Our customers run small jobbing welding shops and turn frames, flanges and housings by crane to reach each seam. They need a powered tilting and rotating welding positioner that holds the work so every seam can be welded flat.

1. Volume: 300 machines a year.
2. Load: 450 kg with the table level and 200 kg at any tilt. The work's centre of mass may lie 150 mm from the table's axis and 150 mm from its face.
3. Table: at least 500 mm across, at most 750 mm above the floor when level, and suited to M12 clamps.
4. Rotation: endless, both ways, adjustable from 0.2 to at least 4 rpm, and steady whether the load helps or resists.
5. Tilt: powered, from level to vertical towards the welder and at least 40 degrees the other way. The whole travel takes at most 30 seconds.
6. Control: run by foot. On release or power failure, both motions stop and hold the full load.
7. Welding return: 100 A at 60% duty through the machine, without harming bearings or drives. The welding set's lead has an M8 lug.
8. Supply: a 230 V single-phase, 10 A socket.
9. Size: at most 950 mm wide and 800 mm deep with the table level, leaving out pedal and loose leads. It is bolted to a concrete floor.
10. Mass: at most 250 kg, for a workshop hoist.
11. Safety: an emergency stop within the welder's reach, 600 mm or more above the floor; a supply switch that can be padlocked off; drive parts that could nip fingers guarded.
12. Environment: indoors, 5 to 40 °C, with spatter and grinding dust.

---

**What the work asks of the two axes**

1. Rotation is hardest with the table vertical: 200 × 9.81 × 0.15 = 294 N m.
2. The table's face lies 196 mm above the tilt axis, which is 16 mm behind the table's axis. The work's centre can therefore be √(346² + 166²) = 384 mm away. That gives 200 × 9.81 × 0.384 = 753 N m. With an estimated 60 for table and cradle, tilt needs about 813 N m.

**Where the uprights stand**

3. A cradle hangs between two 12 mm uprights, 480 mm apart. A single upright leaves one side open, but at full offset it takes about 2.1 kN m sideways. Below the bearing, its narrowest section, 276 × 12 mm, would see 2,100,000 / 6,624 = 317 MPa, above the 235 MPa yield of S235.
4. The tilt axis lies under the table. An axis through the face would roughly halve the torque, but its arms would rise beside the work, where the torch must go. Here the 550 mm table overhangs both uprights.
5. The uprights stand on channel runners with their open side down, on four feet. During tilting the work's centre reaches 113 mm ahead of the feet. The machine's own weight, over 200 mm behind the feet's front edge, still keeps it from tipping (about 235 × 200 = 47,000 kg mm against 200 × 113 = 22,600), and an M8 floor anchor in each foot adds a reserve.

**Slow turning with enough torque**

6. A 400 W motor drives a 60:1 worm box, then a 14-tooth pinion and a 127-tooth gear: 544:1. The worm box alone would give 2.73 × 60 × 0.6 = 98 N m, a third of the need and more than its rated 68. With the gears, 1.4 N m at 2,720 rpm gives 1.4 × 544 × 0.60 × 0.96 = 440 N m at 5 rpm.
7. The spindle runs in two taper roller bearings, whose cup seats are 123 mm apart. The tilted work's centre acts up to √(458² + 150²) = 482 mm from the lower seat, so it presses about 200 × 9.81 × 482 / 123 = 7.7 kN across the upper one, a light load for a 55 mm bore rated at about 90 kN. Shims between the spindle's end and its washer set the preload.
8. A running 60:1 worm can be driven back by the load. A spring-set 3 N m motor brake therefore holds 3 × 544 = 1,630 N m at the table. An encoder closes the speed loop, since 0.2 rpm is only 109 rpm at the motor.

**Tilting without a huge gearbox**

9. A worm box on the trunnion would need 813 N m; the size 50 box gives 69 in short duty. A 154-tooth sector and 10-tooth pinion multiply its torque by 15.4 × 0.96 = 14.8, so it needs 55 N m, its continuous rating. The 100:1 worm is only 23% efficient from rest and locks itself.
10. The stock flange bearings have 16 mm holes for M12 screws, too loose to fix gear centres. A bush in each upright centres the trunnion. Its seat and the pinion bearing's are bored in one setting, at 247.5 mm centres.
11. Limit switches end the travel at −45 and +90 degrees. Steel stops follow 3 degrees later.

**Keeping welding current out of the bearings**

12. A 25 × 32 mm copper-graphite brush presses on the underside of the table's rim. At 100 A it carries 12.5 A/cm². Returning through the spindle would pass current through the rollers. The clamp slots end at radius 230 mm, inside the rim, so the track is unbroken.
13. The spring rate is about 0.96 N/mm; compressed 20 mm, it gives 19 N. The brush holder rides on the cradle and follows every tilt. Slots let it rise 20 mm as the brush wears; the guide's top then stands 1 mm below the rim.
14. Four brush leads and a 50 mm² cable lead to a copper post. The welding set's M8 lug sits directly on that post, so no steel carries the current.

**Controls in spatter and dust**

15. One inverter serves either motor through a selector, and a pedal runs the motion. The sealed box has no vents: the inverter's cold plate lies on the left upright, which takes most of the heat.
16. The box sits beside the upright, clear of the swinging table, and is therefore low: the stop button on its roof reaches only 380 mm up, 220 mm short of the height asked. A second one sits by its magnet on a 4 mm steel post on the left bearing hood, facing left, its middle 610 mm up. Seen from the side it stays within 183 mm of the tilt axis, and the table's face never comes nearer than 196 mm, so work on the face swings clear at any tilt. For work that hangs below the face, the button comes off on its 2.5 m lead.
17. A hood and a rear guard close round the rotation gears.

**Making 300 a year**

- Uprights, cradle plates, covers and the stop button's post: laser cut, then folded or welded. This needs no dedicated press tools. Seats that set gear or bearing positions are machined after welding.
- Runners and ties: sawn channel.
- Table: grey iron, sand cast, so hub, 18 mm web, rim and four ribs are one piece; then turned and milled.
- Spindle gear: ductile iron, sand cast with a thin web, then hobbed.
- Spindle, trunnions and pinions: turned steel. The tilt pinion is case-hardened.
- Insulators: milled glass-epoxy laminate.
- Bought: worm boxes, motors, brake, encoder, bearings, seals, brush, inverter, switches, pedal and fasteners.

**Order of assembly**

1. Weld, machine and paint frame and cradle.
2. Press in the bushes and the pinion's needle bearing. Fit the tilt pinion and worm box, tightening the bracket last.
3. In the cradle, fit upper bearing, spacer and seal, and slide the spindle gear in from the front. Fit the closing ring. Push the rotation worm box against its milled seat and bolt it.
4. Lower the spindle, add the lower bearing and set the shims. Dowel and screw on the sector.
5. Hoist the cradle in, insert the trunnions, and tighten the flange bearings while the hoist still carries the weight.
6. Fit covers, brush, return terminal, table and limit switches, then the control box and wiring. Screw on the left bearing hood with its post, set the second stop button on the post and close the box.
7. Set limits, motor settings and brake; test earthing, stops, speeds and holding.

**Check against the brief**

1. Volume: met; the processes suit 300 a year.
2. Load: carrying it isn't shown yet; the machine is rated at 500 kg level and 250 kg tilted, but the stresses in sector teeth, trunnions and welds must be worked out at those loads. Starting the tilt with 200 kg is to be tested: it asks 55 / (100 × 0.23) = 2.4 N m of a motor that gives 1.7 when running, and the inverter allows 3.3 for half a second. At 250 kg the tilt worm box is above its continuous rating and relies on strokes of about 25 seconds.
3. Table: met; 550 mm across, 660 mm high, with 14 mm slots for M12 clamps.
4. Rotation: endless both ways is met, as no cable runs to the table and a selector reverses it; top speed met at 5 rpm. Steadiness at 0.2 rpm, with the load helping and resisting, is to be tested.
5. Tilt: met; −45 to +90 degrees at 1,400 / 1,540 = 0.91 rpm, or 25 seconds.
6. Hold on release: met for rotation by the spring-set brake; **missed** for the tilt, which relies on its self-locking worm. Its stop under full load is to be tested. Vibration can loosen a self-locking worm, so the tilt motor needs a spring-set brake too before release. The selector and the inverter's relay feed the rotation brake only. How they release each brake with its own motor, and the tilt's early enough in the half second of extra starting torque, has to be worked out.
7. Return: to be tested for joint temperature and for stray current through the bearings. The return is rated at 120 A; above that, the lead must be clamped to the work.
8. Supply: met; 5 A, with a 6.3 A fuse.
9. Size: met; about 820 × 670 mm.
10. Mass: not shown. Frame 52, cradle 52, sector 14 and table with spindle and gear 71 make 189 kg; drives, covers and controls bring it to roughly 235, before the tilt brake and sector guard. The total must be worked out with both, and table or plates lightened if it passes 250.
11. Stop: met; the button on the post is 610 mm up, on the pedal's side of the machine. The other one and the padlockable switch are on a roof 355 mm up. Guarding: **missed**. The tilt sector runs open beside the right upright and needs a guard before release. No fixed cover can enclose it: with the table level, the sector's front end fills space 159 to 196 mm ahead of the tilt axis, which the table's rim takes when the table is vertical. A guard partly fixed and partly moving with the cradle has to be worked out.
12. Environment: to be tested, with spatter and dust on sector and brush, and the inverter at 40 °C. The box's air is estimated to rise 7 K.

One further weakness: if a limit switch fails under the 250 kg load, a stop at 100 mm radius takes about (1,050 + 1,000) / 0.1 = 20 kN. That exceeds the left flange bearing's static rating of about 18 kN. It must be inspected afterwards, and before release the stops must move further out or the bearing be made larger.

The model still lacks the tilt motor's spring-set brake, the tilt sector's guard and the change to the tilt stops or the left flange bearing.

design.py (build123d, millimetres) builds the pieces and their assembly, and ends with product, the parts list, where each made piece names the folder of its shop programs. Its other words: bodies: what moves as one, the first standing still; joins: how the copies of a body hold; joints: a tree, each at 0 in the pose drawn; couples: gears, screws, belts and cables; followers: pushed along until they touch; springs: their two ends; order: each copy with the way it comes from, and how far; show: about six seconds of the product at work; stands: false if it is held, hung or bolted down; mounted: what a wall, door or bench holds; carries: the load of its use; yearly: how many are made in a year; spec: the ratings, loads, sizes and flows of such a product; turn: leaves its place by turning; drives: what moves each axis; tools: tool points with their payload; unit: two parts of one bought reducer or screw; harnesses: wires and cables with their ends, holds and runs, cut to length. Part 1 of 5:

FILE: design.py
"""Tilting rotary welding positioner, 500 kg, with powered tilt."""

import math

from build123d import *


PX, NX, PY, NY, PZ, NZ = (1, 0, 0), (-1, 0, 0), (0, 1, 0), (0, -1, 0), (0, 0, 1), (0, 0, -1)
SIDES = (-1, 1)  # left, right
CUT = Mode.SUBTRACT
CLEAR = {3: 3.4, 4: 4.5, 5: 5.5, 6: 6.6, 8: 9, 10: 11, 12: 13.5, 16: 17.5}  # ISO 273 medium
PANEL_HOLE = {8: 8.3, 12: 12.4, 16: 16.4, 20: 20.4, 22: 22.5, 25: 25.4}  # for the threads of glands and panel devices
PLATE, COVER_T, SHEET_T = 12, 2, 1.5
EDGE_THREAD = 14  # M5 in a plate's edge
NIPPLE_THREAD = 5.5
TIGHT = 0.03  # seats of dowels and of the bearings' outer rings


def rounded(us, vs, radius):
    """The corners of a rectangle, each with its radius."""
    return [(us[0], vs[0], radius), (us[1], vs[0], radius), (us[1], vs[1], radius), (us[0], vs[1], radius)]


# ---------------------------------------------------------------- frame
FOOT, FOOT_T, FOOT_X = 100, 6, 259
FOOT_HOLE_X, FOOT_HOLE_Y = 35, 15
CHANNEL_W, CHANNEL_H, CHANNEL_WEB, CHANNEL_HEEL, CHANNEL_TOE, CHANNEL_ROOT = 63, 40, 4.8, 9, 5.5, 7.5  # GB/T 706 channel 6.3
RUNNER_X, RUNNER_Y, RUNNER_L = 245, 70, 650
BASE_TOP = FOOT_T + CHANNEL_H
BASE_TIE_PITCH = 390
UPPER_TIES = [(-16, 218), (195, 195)]  # middle y, top z
UPRIGHT_IN = 240
UPRIGHT_OUT = UPRIGHT_IN + PLATE
UPRIGHT_FRONT, UPRIGHT_REAR, UPRIGHT_TOP = -107, 228, 553
UPRIGHT_OUTLINE = [(-152, BASE_TOP), (UPRIGHT_REAR, BASE_TOP), (UPRIGHT_REAR, 420), (95, UPRIGHT_TOP), (-65, UPRIGHT_TOP),
                   (UPRIGHT_FRONT, 511), (UPRIGHT_FRONT, 209), (-48, 150)]

# ---------------------------------------------------------------- tilt axis
TILT_Y, TILT_Z = 16, 464
TILT_RANGE = (-45, 90)  # positive: the table leans toward the operator
TRUNNION_D, TRUNNION_END = 40, 335
UCF_SQUARE, UCF_PITCH, UCF_WEB, UCF_FLANGE, UCF_HIGH, UCF_RING_AT, UCF_RING_END, UCF_RING_D = 130, 102, 11, 15, 36, 2, 51.2, 52  # UCF208
UCF_SET_AT, UCF_SET_ANGLES, UCF_NIPPLE_AT, UCF_NIPPLE_SLANT = 44, (156, 36), (0, 47.5, 30), 20
UCF_MIDDLE, UCF_RACE_D, UCF_RACE_BORE, UCF_RACE_W, SHIELD_T = 21, 80, 68, 21, 1
UCF_BALL_D, UCF_BALL_CIRCLE, UCF_BALL_COUNT = 12, 60, 9
UCF_HOLES = [(TILT_Y + a * UCF_PITCH / 2, TILT_Z + b * UCF_PITCH / 2) for a in SIDES for b in SIDES]
TRUNNION_SHANK = TRUNNION_D - 0.035  # f7
BUSH_D = 44  # ISO 3547 wrapped bushes in the uprights centre the trunnions, and so fix the gears' centres
BUSH_SEAT, BUSH_GRIP, BUSH_BORE = BUSH_D + 0.01, 0.04, TRUNNION_D + 0.04  # seat H7, and the bore that the bush takes in it
MODULE, BACKLASH = 3, 0.15
SECTOR_TEETH, TILT_RATIO = 154, 100
TILT_PINION_TEETH, PINION_SHIFT, TILT_PINION_TOPPING = 10, 0.5, 0.1  # in modules; the tips are cut back to keep their land
SECTOR_T, SECTOR_FROM, SECTOR_SPAN = 24, 185.5, 150
SECTOR_HUB, SECTOR_HUB_TOP = 80, 34
SECTOR_BORE = TRUNNION_D + 0.5  # clear of the trunnion: the dowels alone locate the sector
SECTOR_SCREWS = [(a * 60, b) for a in SIDES for b in (12, -85)]
SECTOR_SINK_D, SECTOR_SINK = 18, 11
SECTOR_DOWELS, SECTOR_DOWEL_HOLES = [(a * 60, -60) for a in SIDES], (10, 10.1)  # the second hole takes up the pitch's error
TILT_PINION_Z, TILT_PINION_W = 222, 28
TILT_PINION_Y = TILT_Y + math.sqrt((MODULE * ((SECTOR_TEETH + TILT_PINION_TEETH) / 2 + PINION_SHIFT)) ** 2 - (TILT_Z - TILT_PINION_Z) ** 2)
COLLAR_D, PINION_BLEND = 35, 0.8
NEEDLE_BORE, NEEDLE_D, NEEDLE_W = COLLAR_D + 0.04, 42, 16  # ISO 3245 drawn cup HK3516-2RS, with its bore as fitted
NEEDLE_SEAT, SLEEVE_D, SLEEVE_EDGE = NEEDLE_D - 0.02, COLLAR_D - 0.005, 0.5  # its seat N6, which closes the oversize cup, and its raceway h5
TILT_PINION_GAP = 1  # between its teeth and the upright
DOG, DOG_L, DOG_R, DOG_ANGLE, OVERTRAVEL = 25, 19, 100, -14, 3  # dead stops beyond the limit switches, with 6 fillets all round

# ---------------------------------------------------------------- worm boxes (size 050) and 120 frame motors
WORM_CENTRES, WORM_BASE, WORM_TOP, WORM_HALF_W, WORM_FOOT_T = 50, 60, 84, 42.5, 7
WORM_HUB_L, WORM_HUB_D, WORM_BORE = 92, 40, 25
STEM_D, STEM_L = WORM_BORE - 0.02, WORM_HUB_L - 2  # of the pinions
WORM_FOOT_X, WORM_FOOT_IN, WORM_FOOT_HOLE = 35, 20, 8.5
WORM_FEET = [(a * WORM_FOOT_X, b * (WORM_BASE - WORM_FOOT_IN)) for a in SIDES for b in SIDES]
WORM_FLANGE_FACE, WORM_FLANGE_T, WORM_FLANGE_CORNER = 84, 12, 5
WORM_FLANGE_L, WORM_RIB_PITCH, WORM_EAR_AT = WORM_FLANGE_FACE - WORM_BASE, 10.5, 21
WORM_FRAME_X, WORM_PAD, WORM_CAP_D, WORM_CAP_T, WORM_PLUG_Z = 24, 30, 47, 7, 80
WORM_COVER_FACE, WORM_COVER_CIRCLE, WORM_SEAL_D, WORM_SEAL_W, WORM_SEAL_FACE = 36, 85, 62, 7, 45
WORM_COVER_SCREWS = [polar(WORM_COVER_CIRCLE / 2, 22.5 + 45 * k) for k in range(8)]
WHEEL_D, WHEEL_W, WHEEL_SEAT_D, WORM_D, LIP_GRIP = 76, 22, 58, 23, 0.6
WHEEL_BEARING, INPUT_BEARING, TAIL_BEARING = (40, 68, 15), (25, 47, 12), (20, 47, 14)  # 6008, 6005, 6204
INPUT_SHOULDER = WORM_FLANGE_L + INPUT_BEARING[2]  # from the motor's face
TAIL_SHOULDER = WORM_FLANGE_FACE + WORM_BASE - WORM_CAP_T - TAIL_BEARING[2]
MOTOR_SQUARE, MOTOR_SPIGOT, MOTOR_SHAFT_D, MOTOR_L, FAN_COVER_L = 120, 80, 14, 148, 45
MOTOR_FLATS, MOTOR_BODY_D, MOTOR_BODY_L = 118, 122, 118
MOTOR_PAD_W, MOTOR_PAD_END, MOTOR_PAD_RIM, MOTOR_PAD_SUNK = 52, 98, 7, 2
FAN_COVER_FLATS, FAN_COVER_R, FAN_COVER_T, FAN_SCREW_AT = 126, 72, 1.5, 111
MOTOR_HOLES = [(a * 50, b * 50) for a in SIDES for b in SIDES]
STATOR_D, STATOR_AT, STATOR_L, STATOR_SLOTS, WINDING_HEAD, ROTOR_D, AIR_GAP = 108, 32, 55, 24, 16, 60, 0.3
MOTOR_BEARING, MOTOR_BEARING_ATS, FAN_D, FAN_AT, FAN_L = (15, 35, 11), (2, 106), 100, 132, 12  # 6202
BRAKE_D, BRAKE_L, BRAKE_DISC_D, BRAKE_DISC_T, BRAKE_GAP = 87, 40, 60, 6, 0.1  # between the turn motor's end shield and its fan, drawn released
ENCODER_D, ENCODER_AT, ENCODER_L = 58, BRAKE_L - 4, 30  # on the brake's magnet
TURN_TAIL = ENCODER_AT + ENCODER_L
MOTOR_BOX, MOTOR_BOX_AT, MOTOR_ENTRY_OFF, MOTOR_ENTRY_L = 52, 52, 78, 47  # terminal box and its conduit entry
SHAFT_KEY_L, SHAFT_KEY_W, SHAFT_KEY_DEPTH, SHAFT_THREAD_L = 70, 8, 4, 28
SHAFT_WASHER_T = 4
TILT_WORM_X = 327
SLEEVE_L = TILT_WORM_X - WORM_HUB_L / 2 - UPRIGHT_IN + TILT_PINION_GAP
BRACKET_W, BRACKET_REACH, BRACKET_DROP, BRACKET_T, BRACKET_CHAMFER = 120, 127, 79, 9, 2  # angle 130 x 80 x 10, milled square outside
BRACKET_TOP = TILT_PINION_Z - WORM_BASE
BRACKET_HOLES = [(-25, -40), (0, -60), (25, -40)]

# ---------------------------------------------------------------- cradle
CRADLE_HALF, CRADLE_FRONT, CHEEK_REAR, CRADLE_BOTTOM, CRADLE_TOP = 214, -71, 150, 333, 563
CRADLE_REAR, BACK_TOP, BACK_NOTCH = 117, 505, 170
CRADLE_IN = CRADLE_HALF - PLATE
BLOCK, BLOCK_L = 70, 40  # trunnion blocks
SHELF_T, SHELF_TOP = 10, TILT_Z - BLOCK / 2
TOP_HOLE, CLOSER_SEAT_D, CLOSER_T = 106, 136, 4  # the upper bearing's seat is bored and its cup pressed through this hole, which a flush ring closes
CLOSER_SCREWS, CLOSER_SINK_D = [polar((TOP_HOLE + CLOSER_SEAT_D) / 4, 45 + 90 * k) for k in range(4)], 9
COVER_SCREWS = [(s * (CRADLE_HALF - PLATE / 2), z) for s in SIDES for z in (351, 450, 549)] + [(0, CRADLE_BOTTOM + PLATE / 2)]
COVER_SLOT = 13
HOOD_HALF, HOOD_FLAT, HOOD_KNEE, HOOD_FRONT, HOOD_BOTTOM, HOOD_TOP = 191, 89, -107, -200, 492, 562
GUARD_LEFT, GUARD_RIGHT, GUARD_REAR, GUARD_BOTTOM = -CRADLE_IN - COVER_T, 184, 237, 498
GUARD_SCREWS = [(72 - 128 * k, CRADLE_TOP - PLATE / 2) for k in range(3)]
NUT_STRIP_T, NUT_STRIP_H, TONGUE_T, GUARD_SLOT, GUARD_PLAY = 6, 30, 6, COLLAR_D + 5, 0.5

# ---------------------------------------------------------------- table and spindle
TABLE_D, TABLE_TOP, TABLE_EDGE, RIM_H, RIM_W = 550, 660, 1, 37, 33
TABLE_WEB = 18
TABLE_TURN = -12
HUB_D, HUB_BOTTOM, FLANGE_T, FLANGE_EDGE, NECK_D = 195, 594, 16, 0.5, 72
SHOULDER_D, SHOULDER_H, NECK_BAND = 84, 5, 3  # the cone under the flange
TENON_D, TENON_SUNK, TENON_BEVEL, WELD_BEVEL, WELD_DEPTH = 70, 1, 5, 8, 13  # the flange is welded through in a V from above
BEAD_RELIEF_D, BEAD_RELIEF = 96, 3  # the table's hub stands clear of the weld
RIB_W, RIB_AT_HUB, RIB_AT_RIM, CAST_FILLET = 18, 610, 630, 5
SLOT_W, SLOT_FROM, SLOT_TO = 14, 115, 230  # for M12 clamps
SPIGOT_D, SPIGOT_H, TABLE_CIRCLE, TABLE_SINK_D, TABLE_SCREW_SEAT = 50, 15, 150, 20, 640
GEAR_TEETH, TURN_PINION_TEETH, TURN_RATIO = 127, 14, 60
GEAR_BOTTOM, GEAR_W, GEAR_HUB_L, GEAR_BORE = 512, 30, 37, 60
GEAR_HUB_R, GEAR_RIM_R, GEAR_RECESS = 55, 170, 9
GEAR_KEY_W, GEAR_KEY_L, GEAR_KEY_DEPTH, GEAR_KEYWAY = 18, 36, 7, 4.4
GEAR_KEYSEAT_L = GEAR_KEY_L + GEAR_KEY_W / 2
GEAR_KEYSEAT_Z = GEAR_BOTTOM + GEAR_KEY_L - GEAR_KEYSEAT_L / 2
END_THREAD_L, EYE_THREAD_L, TABLE_EYE_L = 42, 36, 26
TUBE_D, TUBE_BOTTOM, TUBE_EDGE = 120, 319, 1
TUBE_BORE, TUBE_TOP, TUBE_NIPPLE_Z = 80, 510, 385
UPPER_BEARING, UPPER_SEAT = (55, 100, 22.75, 21, 18), 475  # 30211: d, D, T, B, C
LOWER_BEARING, LOWER_SEAT = (50, 90, 21.75, 20, 17), 352  # 30210
ABUTMENT_D, ABUTMENT_L = 90, 15  # the upper cup's back stands free for a drift
CUP_WALL, CUP_ANGLE, ROLLER_ANGLE, ROLLER_COUNT = 8, 15, 3.5, 19
UPPER_JOURNAL, LOWER_JOURNAL = UPPER_BEARING[0] + 0.012, LOWER_BEARING[0] + 0.004  # k5, and j6 for the cone that the end screw draws up
UPPER_CONE_BACK, LOWER_CONE_BACK = UPPER_SEAT + UPPER_BEARING[2], LOWER_SEAT - LOWER_BEARING[2]
UPPER_SPACER_D, LOWER_SPACER_D, SEAL_W = 70, 65, 10
END_WASHER_D, END_WASHER_T, END_WASHER_TOP = 70, 7, 318
SHIM_BORE, SHIM_D, SHIM_T = 17, 24, 1  # a pack on the spindle's end, thinned until the bearings have 0 to 0.03 of preload
SPINDLE_END = END_WASHER_TOP + SHIM_T
TURN_SEAT_SUNK, TURN_SEAT_MARGIN = 2, 8  # the worm box's seat is milled with the spindle's bores; its floor and right wall set the gears' centres
TURN_PINION_Y, TURN_WORM_Z, TURN_PINION_W = CRADLE_REAR - TURN_SEAT_SUNK + WORM_BASE, 433, 34
TURN_PINION_X = -math.sqrt((MODULE * ((GEAR_TEETH + TURN_PINION_TEETH) / 2 + PINION_SHIFT)) ** 2 - TURN_PINION_Y ** 2)
TURN_SEAT = rounded([s * (WORM_HALF_W + TURN_SEAT_MARGIN) for s in SIDES], (TURN_PINION_X - WORM_BASE - 3, TURN_PINION_X + WORM_BASE), TURN_SEAT_MARGIN)  # corners (z, x)

# ---------------------------------------------------------------- welding return
INSULATOR_X, INSULATOR_W, INSULATOR_T, INSULATOR_BOTTOM, INSULATOR_TOP = -2, 80, 6, 502, 597
INSULATOR_FACE = GUARD_REAR + INSULATOR_T
INSULATOR_SCREW_Z, INSULATOR_SLOT_Z, INSULATOR_SLOT_L, INSULATOR_SLOT_W = 533, 523, 28, 7
INSULATOR_SCREW_XS = [INSULATOR_X + s * 20.5 for s in SIDES]
BRUSH_W, BRUSH_T, BRUSH_L, BRUSH_EDGE, BRUSH_PLAY = 32, 25, 60, 1, 0.3  # IEC 60136 brush
BRUSH_X, BRUSH_Y, BRUSH_BOTTOM = INSULATOR_X - 4, 261, TABLE_TOP - RIM_H - BRUSH_L
GUIDE_W, GUIDE_DEEP, GUIDE_H, GUIDE_BOTTOM = 39, 33, 35, 567
GUIDE_SCREW_ZS = (580, 591)
GUIDE_GROOVE_X, GUIDE_GROOVE_L, GUIDE_GROOVE_W, GUIDE_GROOVE_DEPTH = 17, 11, 2, 0.6
SEAT_T, SEAT_BOTTOM = 1.2, 510
SEAT_TOP, SEAT_SCREW_ZS = 555, (532, 549)  # it ends short of the live guide, and so carries no voltage
SEAT_W, SEAT_BACK_W, SEAT_FRONT, SEAT_CHEEK_H, SEAT_CHEEK_NOSE_H = 20, 16, 13, 16, 5
SEAT_CHEEK_REAR, SEAT_CHEEK_KNEE, SEAT_CHEEK_NOSE = -12, -8, 10  # from the spring's axis
SEAT_TAB_W, SEAT_TAB_H, SEAT_TAB_ROOT = 6, 4.5, 8.5  # two tabs stand inside the spring's end
PUSHER_W, PUSHER_H, PUSHER_PEG_L = 20, 9, 8
PUSHER_KEY_L, PUSHER_KEY_W, PUSHER_KEY_H = 14, 5, 2  # it stands in a pocket of the brush
SPRING_D, SPRING_WIRE, SPRING_COILS, SPRING_FREE = 21, 1.5, 7, 63
SPRING_L = BRUSH_BOTTOM - PUSHER_H - SEAT_BOTTOM - SEAT_T
STUD_X, STUD_Z = INSULATOR_X + 31, 586
LUG_T, BRUSH_LUG_L, CABLE_LUG_L, END_LUG_L = 2, 28, 46, 30
LUG_NECK, LUG_BARREL_AT, CABLE_BARREL, SHRINK_T = 11, 18, 13, 0.6
PAD_Y, PAD_Z, PAD_W, PAD_H, PAD_T, PAD_PITCH = 200, 385, 28, 88, 10, 68  # terminal insulator
PAD_SINK_D, PAD_SINK, BAR_SINK = 10, 5.5, 7
BAR_X, BAR_T, BAR_H, BAR_FACE, BAR_END = UPRIGHT_OUT + PAD_T, 5, 46, 214, 345
BAR_SCREWS = [(PAD_Y - 3, PAD_Z + s * 14) for s in SIDES]
BAR_BOLT_X, BAR_BOLT_Z, BAR_STUD_L = 294, 393, 70
POST_D, POST_L, POST_EDGE = 22, 25, 0.5  # a copper post passes through the bar and has a lug on each end, so no steel carries the current
POST_THREAD, POST_PITCH, POST_NECK_L, POST_NUT = 16, 1.5, 16, (24, 8)
CABLE_D, CLIP_Z, CLIP_REACH = 11.6, 312, 15
CAP_LEFT, CAP_FRONT, CAP_BOTTOM, CAP_TOP = 277, 160, 356, 408  # terminal cover

# ---------------------------------------------------------------- bearing hood and tilt limits
SHROUD_HALF, SHROUD_DEEP, SHROUD_BOTTOM, SHROUD_TOP, SHROUD_CHAMFER, SHROUD_FLANGE = 99, 88, 357, 552, 15, 23
SHROUD_FLANGE_H, SHROUD_RELIEF = 152, 2
SHROUD_SCREWS = [(TILT_Y + s * 113, z) for s in SIDES for z in (414, 494)]
PILLARS = [(-57, 478), (-72, 419), (95, 400)]
PILLAR_L, SWITCH_PLATE_T = 45, 4
SWITCH_FACE = UPRIGHT_OUT + PILLAR_L + SWITCH_PLATE_T
CAM_R, CAM_LOBE, CAM_W, CAM_AT, CAM_BORE = 30, 36, 12, 304, TRUNNION_D + 0.1
CAM_RAMP = 2 + math.degrees(math.acos(CAM_R / CAM_LOBE))  # the lobe's flanks are tangents
LIMIT_R, LIMIT_W, LIMIT_PITCH, LIMIT_STROKE, LIMIT_TRIP, ROLLER_R = 66, 17.5, 25.4, 2, 0.6, 5
ROLLER_AT = CAM_LOBE - LIMIT_STROKE + ROLLER_R
CAM_LEAD = CAM_RAMP - math.degrees(math.acos((CAM_R + ROLLER_R) / (ROLLER_AT + LIMIT_TRIP)))  # a switch opens so far ahead of its cam's lobe
LIMIT_PLATE_FRONT, LIMIT_PLATE_REAR, LIMIT_PLATE_BOTTOM, LIMIT_PLATE_TOP, LIMIT_PLATE_CORNER = -95, 90, -74, 24, 4  # from the tilt axis
LIMIT_TIES, TIE_SLOT_L, TIE_SLOT_W, TIE_SLOT_PITCH = [(-45, -60), (35, -60)], 5, 3, 11
LIMIT_ANGLES = [270 + s * (TILT_RANGE[1] - TILT_RANGE[0]) / 2 for s in SIDES]

# ---------------------------------------------------------------- control box and pedal
BOX_LEFT, BOX_FRONT, BOX_BOTTOM, BOX_TOP = -421, -58, 155, 355
BOX_REAR = 222
BOX_RIGHT = -UPRIGHT_OUT
BOX_SCREWS = [(0, 338), (117, 338), (55, 172), (117, 172)]
HANGER_SCREWS = [(BOX_FRONT + 14, 321), (195, 341), (195, 169)]
LID_T = 3
GASKET_INSET, GASKET_W, GASKET_T, GASKET_SQUEEZE = 0.5, 5, 3, 1  # squeezed on the frame until the lid meets the box's edge
LID_FRAME_T, LID_FRAME_SIDE, LID_FRAME_RAIL = 4, 14, 6
LID_FACE = BOX_LEFT - LID_T
LID_SCREWS = [(y, (BOX_BOTTOM + BOX_TOP) / 2 + 80 * k) for y in (BOX_FRONT + 7, BOX_REAR - 7) for k in (-1, 0, 1)]
SELECTOR_XS, SELECTOR_Z, SELECTOR_PLATE, SELECTOR_PLATE_T = (-363, -308), 274, 48, 8
SELECTOR_HOLES, SELECTOR_SINK, LEGEND_W, LEGEND_T = [(-18, 18), (18, -18)], 3.5, 45.5, 0.5
HANDLE_TOP, HANDLE_SINK, SWITCH_SQUARE, SWITCH_SPINDLE_END = 35.5, 2.5, 5.5, 26
HASP_R, HASP_Z, HASP_HOLE, HASP_W, HASP_OFF, HASP_T = 18.5, 24, 6.5, 11, 6.5, 4  # a padlock goes through the isolator's handle and a lug of its plate when it is off
KNOB_X, KNOB_Z, KNOB_H, KNOB_CAP_D, KNOB_POINTS = SELECTOR_XS[0], 226, 21, 16, -25
DIAL_W, DIAL_H, DIAL_RISE, DIAL_T, DIAL_SCALE_R, DIAL_SCALE_W = 38, 33, 3.5, 0.5, 15, 2.5
DETENT_L, DECK_L, SWITCH_W, SWITCH_PITCH, MOTOR_DECKS = 20, 10, 44, 9, 5  # cam switches
STOP_AT, FUSE_AT, MAIN_SWITCH_AT = ((-392, y, BOX_TOP) for y in (20, 65, 110))  # on the roof, with room for a palm round the stop button
STOP_L, STOP_PITCH, STOP_TRAVEL, FUSE_L, TAG_PITCH = 42, 4.4, 4, 34, 6
STOP_POST_H, STOP_POST_T, PENDANT_Z = 150, 4, 610  # a second stop button sits by its magnet on the bearing hood's post, nearer the tilt axis than the table's face ever comes
PENDANT_W, PENDANT_H, PENDANT_MAGNET_D, PENDANT_MAGNET_T, PENDANT_CABLE_D, PENDANT_CABLE_L = 68, 50, 66, 8.5, 5.7, 2500
HOOK_AT, HOOK_W, HOOK_REACH, HOOK_LEG, HOOK_TIP, COIL_R = (-322, BOX_REAR, 342), 20, 48, 25, 15, 60  # the pendant's lead hangs coiled on it
LID_STUD_AT, BOX_STUD_AT, PANEL_STUD_AT, STUD_L = (100, 185), (-396, 290), (105, 230), 16  # earth studs
PANEL_GAP, PANEL_T, PANEL_YS, PANEL_MARGIN = 7, 4, (-35, 126), 9
PANEL_FACE = BOX_RIGHT - SHEET_T - PANEL_GAP - PANEL_T
INVERTER_AT, INVERTER_W, INVERTER_H, INVERTER_DEEP, INVERTER_FOOT, INVERTER_FOOT_H = (168, 256), 68, 116, 102, 4, 142
INVERTER_HOLES, INVERTER_ENTRY, POWER_PITCH, CONTROL_PITCH = [(a * 28, b * 65) for a in SIDES for b in SIDES], 90, 7.5, 5
INVERTER_SCREWS = [(INVERTER_AT[0] - u, INVERTER_AT[1] + v) for u, v in INVERTER_HOLES]
INVERTER_SUNK, INVERTER_MARGIN, INVERTER_SEAT_R, INVERTER_THREAD = 1, 4, 10, 7.5  # its cold plate lies on the upright with heat paste, in a window of the box's back
INVERTER_SEAT = rounded(*[[at + s * (size / 2 + INVERTER_MARGIN) for s in SIDES] for at, size in zip(INVERTER_AT, (INVERTER_W, INVERTER_FOOT_H))], INVERTER_SEAT_R)
RAIL_AT, RAIL_L, RAIL_PITCH, CLAMP_W = (25, 217), 110, 96, 9
TERMINAL_PITCH, TERMINAL_COUNT, TERMINAL_H, TERMINAL_ENTRY = 5.2, 15, 42, 22
PEDAL_WAY, TILT_WAY, TURN_WAY, BRAKE_WAY, MAINS_WAY = 1, 3, 7, 10, 13  # first terminal of each circuit
PEDAL_WAYS, PARTITION_T = TILT_WAY - PEDAL_WAY, 2  # a plate parts the 24 V terminals from those at 230 V
DUCT_AT, DUCT_L, DUCT_W, DUCT_H, DUCT_T, DUCT_PITCH = (65, 268.5), 110, 25, 30, 1.2, 20
BOARD_AT, BOARD_L, BOARD_W, BOARD_T, BOARD_CORNER, BOARD_GAP = (DUCT_AT[0], 321), 85, 50, 1.6, 2, 8
BOARD_HOLES = [(a * (BOARD_L / 2 - 4.5), b * (BOARD_W / 2 - 4.5)) for a in SIDES for b in SIDES]
PANEL_THREADS = {  # (y, z) by size
    3: [(BOARD_AT[0] + u, BOARD_AT[1] + v) for u, v in BOARD_HOLES],
    4: [(y + s * pitch / 2, z) for (y, z), pitch in ((RAIL_AT, RAIL_PITCH), (DUCT_AT, 4 * DUCT_PITCH)) for s in SIDES]}
MOUNT_W, MOUNT_H = 19, 5  # cable tie mounts
ENTRY_Z, CONDUIT_XS, CONDUIT_THREADS, MAINS_X, PENDANT_GLAND_AT = 182, (-290, -335), (25, 20), -385, (-392, BOX_REAR, 231)  # rear wall
PEDAL_GLAND_AT, LIMIT_GLAND_AT = (-287, -4), (-322, 98)
CONDUIT_D, TURN_CONDUIT_D, PEDAL_CONDUIT_D, GLAND_H, PLUG_D = 15.3, 19.2, 11.5, 22, 36
RUNNER_TIES = [(-225, 322), (224, 312), (-255, 378)]
PLUG_AT = (-450, 400, PLUG_D / 2)
PEDAL_AT, PEDAL_TURN = (-435, -214, 0), -15
TREADLE_PIVOT, PEDAL_OUTLET, PEDAL_LEAD = (0, 112, 38), (17, 190, 18), (12, 146, 18)
PEDAL_FOOT_H, PEDAL_SPLIT, PEDAL_SCREW_SEAT = 3, 48, 64
PEDAL_FEET, PEDAL_SCREWS = [(s * 23, y) for s in SIDES for y in (15, 178)], [(s * 32, y) for s in SIDES for y in (106, 183)]


# ================================================================ features
def facing(at, way):
    """A place whose z axis points along way; its x axis is the product's x, or y where way lies along x."""
    return Location(Plane(origin=at, z_dir=way, x_dir=PY if abs(way[0]) > 0.999 else PX))


def block(xs, ys, zs, mode=Mode.ADD):
    with Locations(tuple(sum(v) / 2 for v in (xs, ys, zs))):
        Box(*(abs(b - a) for a, b in (xs, ys, zs)), mode=mode)


def bosses(places, way, d, length, mode=Mode.ADD):
    with Locations(*[facing(at, way) for at in places]):
        Cylinder(d / 2, length, align=(Align.CENTER, Align.CENTER, Align.MIN), mode=mode)


def holes(places, way, d, depth):
    bosses(places, way, d, depth, CUT)


def terminals(place, count, pitch):
    """A row of wire entries along the place's x, each with its clamp screw beside it."""
    with Locations(place), GridLocations(pitch, 1, count, 1):
        holes([(0, 0, 0)], NZ, 3, 6)
        holes([(0, 4.5, 0)], NZ, 3, 1.5)


def solder_tags(place, count):
    with Locations(place), GridLocations(TAG_PITCH, 1, count, 1):
        block((-1.5, 1.5), (-0.3, 0.3), (-6, 0))


def mirrored(half):
    """The corners of a section, from those of its right half."""
    return half + [(-c[0], *c[1:]) for c in half[::-1]]


def outline(plane, corners):
    """A sketch through corners (u, v) or (u, v, radius)."""
    points = [tuple(c[:2]) for c in corners]
    area = sum(a[0] * b[1] - a[1] * b[0] for a, b in zip(points, points[1:] + points[:1]))
    with BuildSketch(plane) as sketch:
        Polygon(*(points if area > 0 else points[::-1]), align=None)
        for u, v, radius in (c for c in corners if len(c) == 3):
            fillet(sketch.vertices().sort_by_distance((u, v, 0))[0], radius)
    return sketch.sketch


def folded(plane, line, t, radius=None):
    """The section of a bent sheet: one face follows line, and the metal lies to its left."""
    radius = radius or t
    points = [Vector(p) for p in line]
    ways = [(b - a).normalized() for a, b in zip(points, points[1:])]
    near, far = [], []
    for p, a, b in zip(points, ways[:1] + ways, ways + ways[-1:]):
        q, turn = p + Vector(-a.Y - b.Y, a.X + b.X) * (t / (1 + a.dot(b))), a.cross(b).Z
        near.append((p.X, p.Y, radius + t * (turn > 0)) if abs(turn) > 1e-6 else (p.X, p.Y))
        far.append((q.X, q.Y, radius + t * (turn < 0)) if abs(turn) > 1e-6 else (q.X, q.Y))
    return outline(plane, near + far[::-1])


def turned(profile, mode=Mode.ADD):
    revolve(outline(Plane.XZ, profile), Axis.Z, mode=mode)


def clipped_square(plane, side, radius, blend=0.0):
    with BuildSketch(plane) as sketch:
        Rectangle(side, side)
        Circle(radius, mode=Mode.INTERSECT)
        if blend:
            fillet(sketch.vertices(), blend)
    return sketch.sketch


def hexagon(z, flats):
    with BuildSketch(Plane.XY.offset(z)) as sketch:
        RegularPolygon(flats / 2, 6, major_radius=False)
    return sketch.sketch


def key_shape(x, z, length, width):
    """A round-ended key or keyseat along z, on the plane at x."""
    with BuildSketch(Plane.YZ.offset(x)) as sketch:
        with Locations((0, z)):
            SlotOverall(length, width, rotation=90)
    return sketch.sketch


def toothed(z, teeth, shift=0.0, topping=0.0):
    """A 20 degree involute wheel with a gap on +x; shift and topping are in modules."""
    pitch, thinning = MODULE * teeth / 2, BACKLASH / 2 - shift * MODULE * math.tan(math.radians(20))
    base, root, tip, blend = pitch * math.cos(math.radians(20)), pitch + (shift - 1.25) * MODULE, pitch + (shift + 1 - topping) * MODULE, 0.38 * MODULE

    def involute(r):
        pressure = math.acos(min(base / r, 1))
        return math.degrees(math.tan(pressure) - pressure)

    def half_gap(r):
        return 90 / teeth + math.degrees(thinning / pitch) + involute(r) - involute(pitch)

    def trochoid(normal):
        """Where the hob's rounded tip cuts, by the angle of its normal."""
        sunk, (across, down) = pitch - root - blend, polar(1, normal)
        flat = math.pi * MODULE / 4 + thinning - sunk * math.tan(math.radians(20)) - blend / math.cos(math.radians(20))
        x, y = (sunk / down + blend) * across, pitch - sunk - blend * down
        return math.hypot(x, y), math.degrees(math.atan2(x, y) - (sunk * across / down - flat) / pitch)

    start = trochoid(20)
    arcs = [[trochoid(n) for n in normals] for normals in ([(90, 65, 40), (40, 27, 20)] if teeth < 40 else [(90, 50, 20)])]
    arcs.append([start] + [(r, half_gap(r)) for r in (0.6 * start[0] + 0.4 * tip, tip)])
    edges = []
    for k in range(teeth):
        gap, step = k * 360 / teeth, 360 / teeth
        edges += [Edge.make_three_point_arc(*(polar(r, gap + s * a) for r, a in arc)) for s in SIDES for arc in arcs]
        edges.append(Edge.make_three_point_arc(*(polar(root, gap + s * arcs[0][0][1]) for s in (-1, 0, 1))))
        edges.append(Edge.make_three_point_arc(*(polar(tip, gap + a) for a in (half_gap(tip), step / 2, step - half_gap(tip)))))
    return Plane.XY.offset(z) * Face(Wire.combine(edges)[0])


def end_plate(plane, line, t):
    """The sheet that closes a folded band, whose inner face follows line."""
    with BuildPart() as p:
        extrude(outline(plane, [line[0], *[(u, v, t) for u, v in line[1:-1]], line[-1]]), t)
    return p.part


def ring(bore, d, length, edge=0.0):
    with BuildPart() as p:
        turned([(bore / 2, 0), (d / 2, 0), (d / 2, length), (bore / 2, length)])
        if edge:
            chamfer(p.edges().filter_by(GeomType.CIRCLE), edge)
    return p.part


# ================================================================ standard parts
CAP_HEADS = {5: (8.5, 4), 6: (10, 5), 8: (13, 6), 10: (16, 8), 12: (18, 10), 16: (24, 14)}  # ISO 4762: head, key
PAN_HEADS = {3: (5.6, 2.4), 4: (8, 3.1), 5: (9.5, 3.7)}  # ISO 7045: head, height
NUTS = {5: (8, 4.7), 6: (10, 5.2), 8: (13, 6.8)}  # ISO 4032: flats, height
WASHERS = {5: (5.3, 10, 1), 6: (6.4, 12, 1.6), 8: (8.4, 16, 1.6), 12: (13, 24, 2.5)}  # ISO 7089
LOCK_WASHERS = {8: (8.4, 13, 0.8), 10: (10.5, 16, 1), 16: (17, 24, 1.3)}  # serrated safety washers, as wide as the heads
WASHER_T, LOCK_T = ({d: sizes[2] for d, sizes in kind.items()} for kind in (WASHERS, LOCK_WASHERS))


def make_cap_screw(d, length):
    head, key = CAP_HEADS[d]
    with BuildPart() as p:
        turned([(0, -length), (d / 2 - 0.6, -length), (d / 2, 0.6 - length), (d / 2, 0), (head / 2, 0), (head / 2, 0.9 * d), (head / 2 - 0.09 * d, d), (0, d)])
        extrude(hexagon(d, key), -0.55 * d, mode=CUT)
    return p.part


def cross_recess(z, d, depth):
    with Locations((0, 0, z)):
        Box(0.9 * d, 0.2 * d, 2 * depth, mode=CUT)
        Box(0.2 * d, 0.9 * d, 2 * depth, mode=CUT)


def make_pan_screw(d, length):
    head, high = PAN_HEADS[d]
    with BuildPart() as p:
        turned([(0, -length), (0.38 * d, -length), (d / 2, 0.12 * d - length), (d / 2, 0), (head / 2, 0), (head / 2, high, 0.7 * high), (0, high)])
        cross_recess(high, d, 0.6 * high)
    return p.part


def make_button_screw():
    with BuildPart() as p:  # ISO 7380 M6 x 16
        with BuildSketch(Plane.XZ):
            with BuildLine():
                Polyline((2.4, 3.3), (0, 3.3), (0, -16), (2.4, -16), (3, -15.4), (3, 0), (5.25, 0), (5.25, 0.5))
                RadiusArc((2.4, 3.3), (5.25, 0.5), 5.6)
            make_face()
        revolve(axis=Axis.Z)
        extrude(hexagon(3.3, 4), -2.1, mode=CUT)
    return p.part


def make_countersunk_screw():
    with BuildPart() as p:  # ISO 10642 M4 x 10; z = 0 is the top of its head
        turned([(0, -10), (1.6, -10), (2, -9.6), (2, -2.48), (4.48, 0), (0, 0)])
        extrude(hexagon(0, 2.5), -1.5, mode=CUT)
    return p.part


def make_toothed_washer():
    bore, d, t = WASHERS[5]
    with BuildPart() as p:  # DIN 6797 A 5.3
        with BuildSketch():
            Circle(d / 2)
            Circle(bore / 2, mode=CUT)
            with PolarLocations(d / 2, 8):
                Rectangle(2.4, 1.4, mode=CUT)
        extrude(amount=t)
    return p.part


def make_set_screw(d, length):
    with BuildPart() as p:
        turned([(0, -length), (d / 2 - 0.6, -length), (d / 2, 0.6 - length), (d / 2, 0), (0, 0)])
        extrude(hexagon(0, d / 2), -0.39 * length, mode=CUT)
    return p.part


def hex_head(flats, high):
    extrude(hexagon(0, flats), high)
    turned([(0, 0), (flats / 2 - 0.1, 0), (0.6 * flats, 0.07 * flats), (0.6 * flats, high - 0.07 * flats), (flats / 2 - 0.1, high), (0, high)], Mode.INTERSECT)


def make_nut(d, sizes=None):
    flats, high = sizes or NUTS[d]
    with BuildPart() as p:
        hex_head(flats, high)
        Hole(d / 2)
    return p.part


def make_floor_bolt():
    length = FOOT_T + WASHER_T[8]  # drawn as far as the floor
    with BuildPart() as p:
        hex_head(13, 5.3)
        turned([(0, -length), (3.4, -length), (4, 0.6 - length), (4, 0), (0, 0)])
    return p.part


def make_terminal_stud():
    with BuildPart() as p:
        bosses([(0, 0, 0)], NZ, 8, BAR_STUD_L)
        chamfer(p.edges().filter_by(GeomType.CIRCLE), 0.6)
    return p.part


def make_wing_nut():
    with BuildPart() as p:  # DIN 315 M8
        turned([(0, 0), (8, 0), (6.4, 10.4), (0, 10.4)])
        extrude(outline(Plane.XZ, mirrored([(7, 3.5), (15.5, 9.8), (20, 18.4), (18, 20.8), (13.6, 20.8), (5, 10.4)])), 1.6, both=True)
        Hole(4)
    return p.part


def make_grease_nipple():
    with BuildPart() as p:  # DIN 71412 A M6
        turned([(0, -NIPPLE_THREAD), (2.5, -NIPPLE_THREAD), (3, 0.5 - NIPPLE_THREAD), (3, 3), (2.2, 4), (2.2, 7), (0, 7)])
        extrude(hexagon(0, 7), 3)
        with Locations((0, 0, 7.5)):
            Sphere(3.25)
        Hole(1)
    return p.part


def make_dowel(d, length):
    with BuildPart() as p:  # ISO 2338
        bosses([(0, 0, 0)], PZ, d, length)
        chamfer(p.edges().filter_by(GeomType.CIRCLE), d / 10)
    return p.part


def make_shaft_key():
    with BuildPart() as p:  # DIN 6885 A
        extrude(key_shape(0, 0, SHAFT_KEY_L, SHAFT_KEY_W), 7)
    return p.part


def make_gear_key():
    with BuildPart() as p:  # DIN 6885 AB; z = 0 is its square end
        r = GEAR_KEY_W / 2
        block((0, 11), (-r, r), (0, GEAR_KEY_L - r))
        bosses([(0, 0, GEAR_KEY_L - r)], PX, GEAR_KEY_W, 11)
    return p.part


def make_gland(thread, bore):
    with BuildPart() as p:
        r = thread / 2
        turned([(0, -8), (r, -8), (r, 6), (r + 2, 6), (r + 2, GLAND_H, 3), (0, GLAND_H)])
        extrude(hexagon(0, thread + 4), 4)
        extrude(hexagon(7, thread + 4.5), 8)
        Hole(bore / 2)
    return p.part


# ================================================================ frame
def make_foot():
    with BuildPart() as p:
        with BuildSketch():
            Rectangle(FOOT, FOOT)
            with Locations(*[(FOOT_HOLE_X, s * FOOT_HOLE_Y) for s in SIDES]):
                Circle(CLEAR[8] / 2, mode=CUT)
        extrude(amount=FOOT_T)
    return p.part


def channel(length):
    side = CHANNEL_W / 2
    half = [(side, 0), (side, CHANNEL_H), (side - CHANNEL_TOE, CHANNEL_H), (side - CHANNEL_HEEL, CHANNEL_WEB, CHANNEL_ROOT)]
    with BuildPart() as p:
        extrude(outline(Plane.YZ, mirrored(half)), length / 2, both=True)
    return p.part


def make_runner():
    return channel(RUNNER_L)


def make_base_tie():
    return channel(2 * RUNNER_X - CHANNEL_W)


def make_upper_tie():
    return channel(2 * UPRIGHT_IN)


def upright(patterns):
    with BuildPart() as p:
        extrude(outline(Plane.YZ, UPRIGHT_OUTLINE), PLATE)
        for d, places in [(BUSH_SEAT, [(TILT_Y, TILT_Z)]), (12, UCF_HOLES), *patterns]:
            holes([(0, y, z) for y, z in places], PX, d, PLATE)
    return p.part


def make_left_upright():
    with BuildPart() as p:
        add(upright([(6, HANGER_SCREWS + BOX_SCREWS), (5, SHROUD_SCREWS + PILLARS)]))
        extrude(outline(Plane.YZ, INVERTER_SEAT), INVERTER_SUNK, mode=CUT)  # flat and bare: the upright is the inverter's heat sink
        holes([(INVERTER_SUNK, y, z) for y, z in INVERTER_SCREWS], PX, 4, INVERTER_THREAD)
    return p.part


def make_right_upright():
    with BuildPart() as p:
        add(upright([(NEEDLE_SEAT, [(TILT_PINION_Y, TILT_PINION_Z)]),
                     (8, [(TILT_PINION_Y + y, BRACKET_TOP + z) for y, z in BRACKET_HOLES]),
                     (5, [(PAD_Y, PAD_Z + s * PAD_PITCH / 2) for s in SIDES])]))
        holes([(PLATE / 2, UPRIGHT_REAR, CLIP_Z - CLIP_REACH)], NY, 5, EDGE_THREAD)
    return p.part


# ================================================================ tilt bearings and drive
UCF_NIPPLE = facing(UCF_NIPPLE_AT, (0, *polar(1, UCF_NIPPLE_SLANT)))


def make_flange_bearing():
    corner, reach = (UCF_SQUARE - UCF_PITCH) / 2, UCF_PITCH / math.sqrt(2)
    with BuildPart() as p:  # UCF208 housing
        with BuildSketch():  # bolt pads, each widening into a rib toward the hub
            with PolarLocations(reach, 4, start_angle=45):
                Circle(corner)
                Polygon(polar(corner, -80), polar(corner, 80), (-reach, 27), (-reach, -27), align=None)
        extrude(amount=UCF_FLANGE)
        fillet(p.edges().group_by(Axis.Z)[-1], 1.5)
        with BuildPart() as web:
            with BuildSketch():
                RectangleRounded(UCF_SQUARE, UCF_SQUARE, corner)
            extrude(amount=UCF_WEB)
            fillet(web.edges().group_by(Axis.Z)[-1], 1.5)
        turned([(0, 1), (51.3, 1), (48.5, UCF_HIGH, 2), (42.5, UCF_HIGH), (42.5, UCF_HIGH - 2), (0, UCF_HIGH - 2)])
        fillet(p.edges(Select.NEW), 2)  # web and ribs blend into the hub
        with GridLocations(UCF_PITCH, UCF_PITCH, 2, 2):
            Hole(8)
        Hole(UCF_RACE_D / 2 - 1)
        with Locations((0, 0, UCF_MIDDLE)):
            Sphere(UCF_RACE_D / 2, mode=CUT)
        with Locations(UCF_NIPPLE):
            holes([(0, 0, 0)], PZ, 9, 5)
            holes([(0, 0, 0)], NZ, 6, NIPPLE_THREAD + 1.5)
            holes([(0, 0, 0)], NZ, 2.5, 12)
    return p.part


def ball_track():
    with Locations((0, 0, UCF_MIDDLE)):
        Torus(UCF_BALL_CIRCLE / 2, UCF_BALL_D / 2 + 0.03, mode=CUT)

def make_bearing_race():
    with BuildPart() as p:
        with Locations((0, 0, UCF_MIDDLE)):
            Sphere(UCF_RACE_D / 2 - 0.02)
            Box(UCF_RACE_D, UCF_RACE_D, UCF_RACE_W, mode=Mode.INTERSECT)
        Hole(UCF_RACE_BORE / 2)
        ball_track()
    return p.part


def make_bearing_balls():
    d, r, z = UCF_BALL_D, UCF_BALL_CIRCLE / 2, UCF_MIDDLE
    with BuildPart() as p:  # in their ribbon cage
        turned([(r - d / 6, z - d / 12), (r + d / 6, z - d / 12), (r + d / 6, z + d / 12), (r - d / 6, z + d / 12)])
        with Locations((0, 0, z)), PolarLocations(r, UCF_BALL_COUNT, start_angle=180 / UCF_BALL_COUNT):
            Sphere(d / 2)
    return p.part


def make_bearing_shield():
    return ring(UCF_RING_D + 0.1, UCF_RACE_BORE, SHIELD_T)


def make_bearing_ring():
    with BuildPart() as p:
        turned([(TRUNNION_D / 2, UCF_RING_AT), (UCF_RING_D / 2, UCF_RING_AT), (UCF_RING_D / 2, UCF_RING_END, 1), (TRUNNION_D / 2, UCF_RING_END, 1)])
        ball_track()
        for angle in UCF_SET_ANGLES:
            with Locations(Rot(0, 0, angle)):
                holes([(0, 0, UCF_SET_AT)], PX, 8, UCF_RING_D)
    return p.part


def make_trunnion():
    with BuildPart() as p:
        length = TRUNNION_END - CRADLE_IN + BLOCK_L
        bosses([(0, 0, 0)], PZ, TRUNNION_SHANK, length)
        chamfer(p.edges().filter_by(GeomType.CIRCLE), 1.5)
        turned([(0, length - 2), (2, length), (0, length)], CUT)  # centre hole
        holes([(-TRUNNION_D / 2, 0, BLOCK_L / 2)], PX, 10, TRUNNION_D)  # M10 cross screw
    return p.part


def make_centring_bush():
    return ring(BUSH_BORE, BUSH_SEAT + BUSH_GRIP, PLATE, 0.4)


def make_tilt_stop():
    with BuildPart() as p:
        Box(DOG, DOG, DOG_L, align=(Align.CENTER, Align.CENTER, Align.MIN))
    return p.part


def sector_fan():
    first, last, reach = SECTOR_FROM, SECTOR_FROM + SECTOR_SPAN, MODULE * SECTOR_TEETH
    fan = [(-SECTOR_HUB, SECTOR_HUB_TOP), (-SECTOR_HUB, -SECTOR_HUB * math.tan(math.radians(first)), 4), polar(reach, first), polar(reach, (first + last) / 2),
           polar(reach, last), (SECTOR_HUB, SECTOR_HUB * math.tan(math.radians(last)), 4), (SECTOR_HUB, SECTOR_HUB_TOP)]
    return outline(Plane.XY, fan)


def make_sector():
    with BuildPart() as p:
        extrude(toothed(0, SECTOR_TEETH), SECTOR_T, dir=PZ)
        extrude(sector_fan(), SECTOR_T, mode=Mode.INTERSECT)
        Hole(SECTOR_BORE / 2)
        with Locations(*[(u, v, SECTOR_T) for u, v in SECTOR_SCREWS]):
            CounterBoreHole(CLEAR[10] / 2, SECTOR_SINK_D / 2, SECTOR_SINK)
        for (u, v), d in zip(SECTOR_DOWELS, SECTOR_DOWEL_HOLES):
            holes([(u, v, 0)], PZ, d, SECTOR_T)
    return p.part


def pinion_shaft(neck, teeth, width, topping=0.0):
    """z = 0 is the face of the worm box's hub; neck: the corners from the stem to the teeth."""
    r, start = STEM_D / 2, neck[-1][1]
    with BuildPart() as p:
        turned([(0, -STEM_L), (r - 1, -STEM_L), (r, 1 - STEM_L), *neck, (0, start + width)])
        extrude(key_shape(WORM_BORE / 2 - SHAFT_KEY_DEPTH, -WORM_HUB_L / 2, SHAFT_KEY_L, SHAFT_KEY_W), 5, mode=CUT)  # DIN 6885 8 x 7
        holes([(0, 0, -STEM_L)], PZ, 10, SHAFT_THREAD_L)
        extrude(toothed(start, teeth, PINION_SHIFT, topping), width, dir=PZ)
    return p.part


def make_tilt_pinion():
    return pinion_shaft([(STEM_D / 2, SLEEVE_L)], TILT_PINION_TEETH, TILT_PINION_W, TILT_PINION_TOPPING)  # the stem lies under the teeth's roots, so the hob runs out over it


def make_turn_pinion():
    r, collar = COLLAR_D / 2 - 0.01, GEAR_BOTTOM - (TURN_PINION_W - GEAR_W) / 2 - TURN_WORM_Z - WORM_HUB_L / 2
    return pinion_shaft([(STEM_D / 2, 0), (COLLAR_D / 2 - 1, 0), (r, 1), (r, collar, PINION_BLEND), (r + 1, collar)], TURN_PINION_TEETH, TURN_PINION_W)


def make_pinion_sleeve():
    """The shaft's end screw clamps it between the teeth and the worm box's hub; the needles run on it."""
    return ring(WORM_BORE, SLEEVE_D, SLEEVE_L, SLEEVE_EDGE)


def make_pinion_bearing():
    return ring(NEEDLE_BORE, NEEDLE_SEAT + BUSH_GRIP, NEEDLE_W, 0.8)  # cup, needles and seals as one ring


def make_shaft_washer():
    return ring(CLEAR[10], 36, SHAFT_WASHER_T, 0.5)


def make_reducer_bracket():
    """Drawn lying on its long leg."""
    with BuildPart() as p:  # the stock angle has no root fillet
        section = [(0, 0), (BRACKET_REACH, 0), (BRACKET_REACH, BRACKET_T), (BRACKET_T, BRACKET_T), (BRACKET_T, BRACKET_DROP), (0, BRACKET_DROP)]
        extrude(outline(Plane.XZ, section), BRACKET_W / 2, both=True)
        chamfer(p.edges().filter_by(Axis.Y).group_by(Axis.X)[-1].sort_by(Axis.Z)[0], BRACKET_CHAMFER)
        holes([(0, y, -z) for y, z in BRACKET_HOLES], PX, CLEAR[8], BRACKET_T)
        holes([(TILT_WORM_X - UPRIGHT_OUT + x, y, 0) for x, y in WORM_FEET], PZ, CLEAR[8], BRACKET_T)
    return p.part


def motor_flange(plane):
    with BuildSketch(plane) as sketch:
        RectangleRounded(MOTOR_SQUARE, MOTOR_SQUARE, WORM_FLANGE_CORNER)
    return sketch.sketch


def worm_box_side():
    """A side frame with its four corner pads, and the wheel's cover."""
    b, top, w, t, inner = WORM_BASE, WORM_TOP, WORM_HALF_W, WORM_FOOT_T, WORM_FRAME_X
    with BuildPart() as p:
        block((inner, w - 5), (2 - b, b - 2), (2 - b, top - 2))
        block((inner, w - 1), (2.6 - b, b - 2.6), (2.6 - b, top - 2.6))
        with Locations((0, 0, (top - b) / 2)), Locations(Plane.YZ), GridLocations(2 * b - WORM_PAD, top + b - WORM_PAD, 2, 2):
            block((-WORM_PAD / 2, WORM_PAD / 2), (-WORM_PAD / 2, WORM_PAD / 2), (inner, w))
        block((28.3, w), (t - b, b - t), (t - b, top - t), CUT)  # its floor keeps the foot nuts from turning
        with BuildSketch(Plane.XZ.offset(b)):  # pockets in the pads
            with Locations((33.5, top - 10)):
                RectangleRounded(12, 14, 1.5)
            with Locations((33.5, 7.5 - b)):
                RectangleRounded(12, 9, 1.5)
            with Locations((WORM_FOOT_X, top - WORM_FOOT_IN)):
                Circle(7.5, mode=CUT)
        extrude(amount=-4, mode=CUT)
        holes([(x, y, z) for x, y in WORM_FEET if x > 0 for z in (-b, top - t)], PZ, WORM_FOOT_HOLE, t)
        holes([(WORM_FOOT_X, -b, z) for z in (top - WORM_FOOT_IN, WORM_FOOT_IN - b)], PY, WORM_FOOT_HOLE, t)
        block((WORM_FOOT_X, w), (-b, t - b), [WORM_FOOT_IN - b + s * WORM_FOOT_HOLE / 2 for s in SIDES], CUT)
        bosses([(inner, 0, 0)], PX, 98, WORM_COVER_FACE - inner)
        bosses([(inner, 0, 0)], PX, 70, WORM_SEAL_FACE + 0.5 - inner)
        lugs = [(WORM_COVER_FACE, *polar(WORM_COVER_CIRCLE / 2, 45 * k)) for k in range(8)]
        with Locations(facing((WORM_COVER_FACE, 0, 0), PX)), PolarLocations(41, 8):
            block((-7, 7), (-6, 6), (0, 7.5))
        holes(lugs[1::2], PX, 6.8, 7.5)
        bosses([(inner, s * 42, WORM_CENTRES + 2) for s in SIDES], PX, 13, 12)
    return p.part


def worm_box_middle():
    """Wheel drum and worm barrel, with their ribs."""
    b, top, xs = WORM_BASE, WORM_TOP, (-WORM_FRAME_X, WORM_FRAME_X)
    roof = top - WORM_FOOT_T
    with BuildPart() as p:
        bosses([(xs[0], 0, 0)], PX, 86, 2 * WORM_FRAME_X)
        block(xs, (-41, 41), (0, WORM_CENTRES))
        block(xs, (1 - b, b), (WORM_CENTRES, top - 1))
        block(xs, (6 - b, b - 6), (roof, top), CUT)
        with GridLocations(WORM_RIB_PITCH, 1, 3, 1):  # cooling ribs on top
            block((-1, 1), (6 - b, b - 6), (roof, WORM_PLUG_Z))
        for d, mode in ((42, Mode.ADD), (38, CUT), (24, Mode.ADD)):
            bosses([(0, 0, roof)], PZ, d, WORM_PLUG_Z - roof, mode)
        with BuildSketch(*[Plane.YZ.offset(WORM_RIB_PITCH * k) for k in range(-2, 3)]):  # fins below
            with Locations((0, -39)):
                RectangleRounded(104, 24, 5)
        extrude(amount=1.2, both=True)
        block((-21, 21), (10 - b, -30), (-27, 4))  # pad of the rating plate, and the grid above it
        with GridLocations(12, 1, 3, 1):
            block((-1, 1), (-44, -40), (4, 28))
        with Locations((0, -45, 13)):
            block(xs, (1, 5), (-1, 1))
            bosses([(0, 0, 0)], PY, 15, 5)
            holes([(0, 0, 0)], PY, 9, 1)
        bosses([(0, -b, WORM_CENTRES)], PY, 53, 2 * b)
        holes([(0, -b, WORM_CENTRES)], PY, WORM_D + 11, 2 * b)
        holes([(0, 0, WORM_CENTRES)], PZ, 10, top)
        holes([(-WHEEL_W / 2 - 3, 0, 0)], PX, WHEEL_D + 3, WHEEL_W + 6)
    return p.part


def make_worm_box():
    """Output along x, worm along y above it, motor flange toward +y."""
    side, middle = worm_box_side(), worm_box_middle()
    ears = [(a * WORM_EAR_AT, -WORM_BASE, WORM_CENTRES + b * WORM_EAR_AT) for a in SIDES for b in SIDES]
    with BuildPart() as p:
        add([side, side.mirror(Plane.YZ), middle])
        block((-33, -21), (2 - WORM_BASE, -38), (1, 4))  # a rib and a notch, beside the rating plate
        block((-39, -34), (-WORM_BASE, 5 - WORM_BASE), (-2, 6), CUT)
        bosses(ears, PY, 10, 14)
        holes(ears, PY, 5, 10)
        holes([(WORM_COVER_FACE, y, z) for y, z in WORM_COVER_SCREWS], NX, 5, 12)
        holes([(-WORM_BASE, 0, 0)], PX, WORM_SEAL_D, 2 * WORM_BASE)
        holes([(-WORM_COVER_FACE, 0, 0)], PX, WHEEL_BEARING[1], 2 * WORM_COVER_FACE)  # bearing seats
        holes([(0, -WORM_BASE, WORM_CENTRES)], PY, WORM_CAP_D, WORM_CAP_T + TAIL_BEARING[2])
        holes([(0, WORM_BASE, WORM_CENTRES)], NY, *INPUT_BEARING[1:])
    return p.part
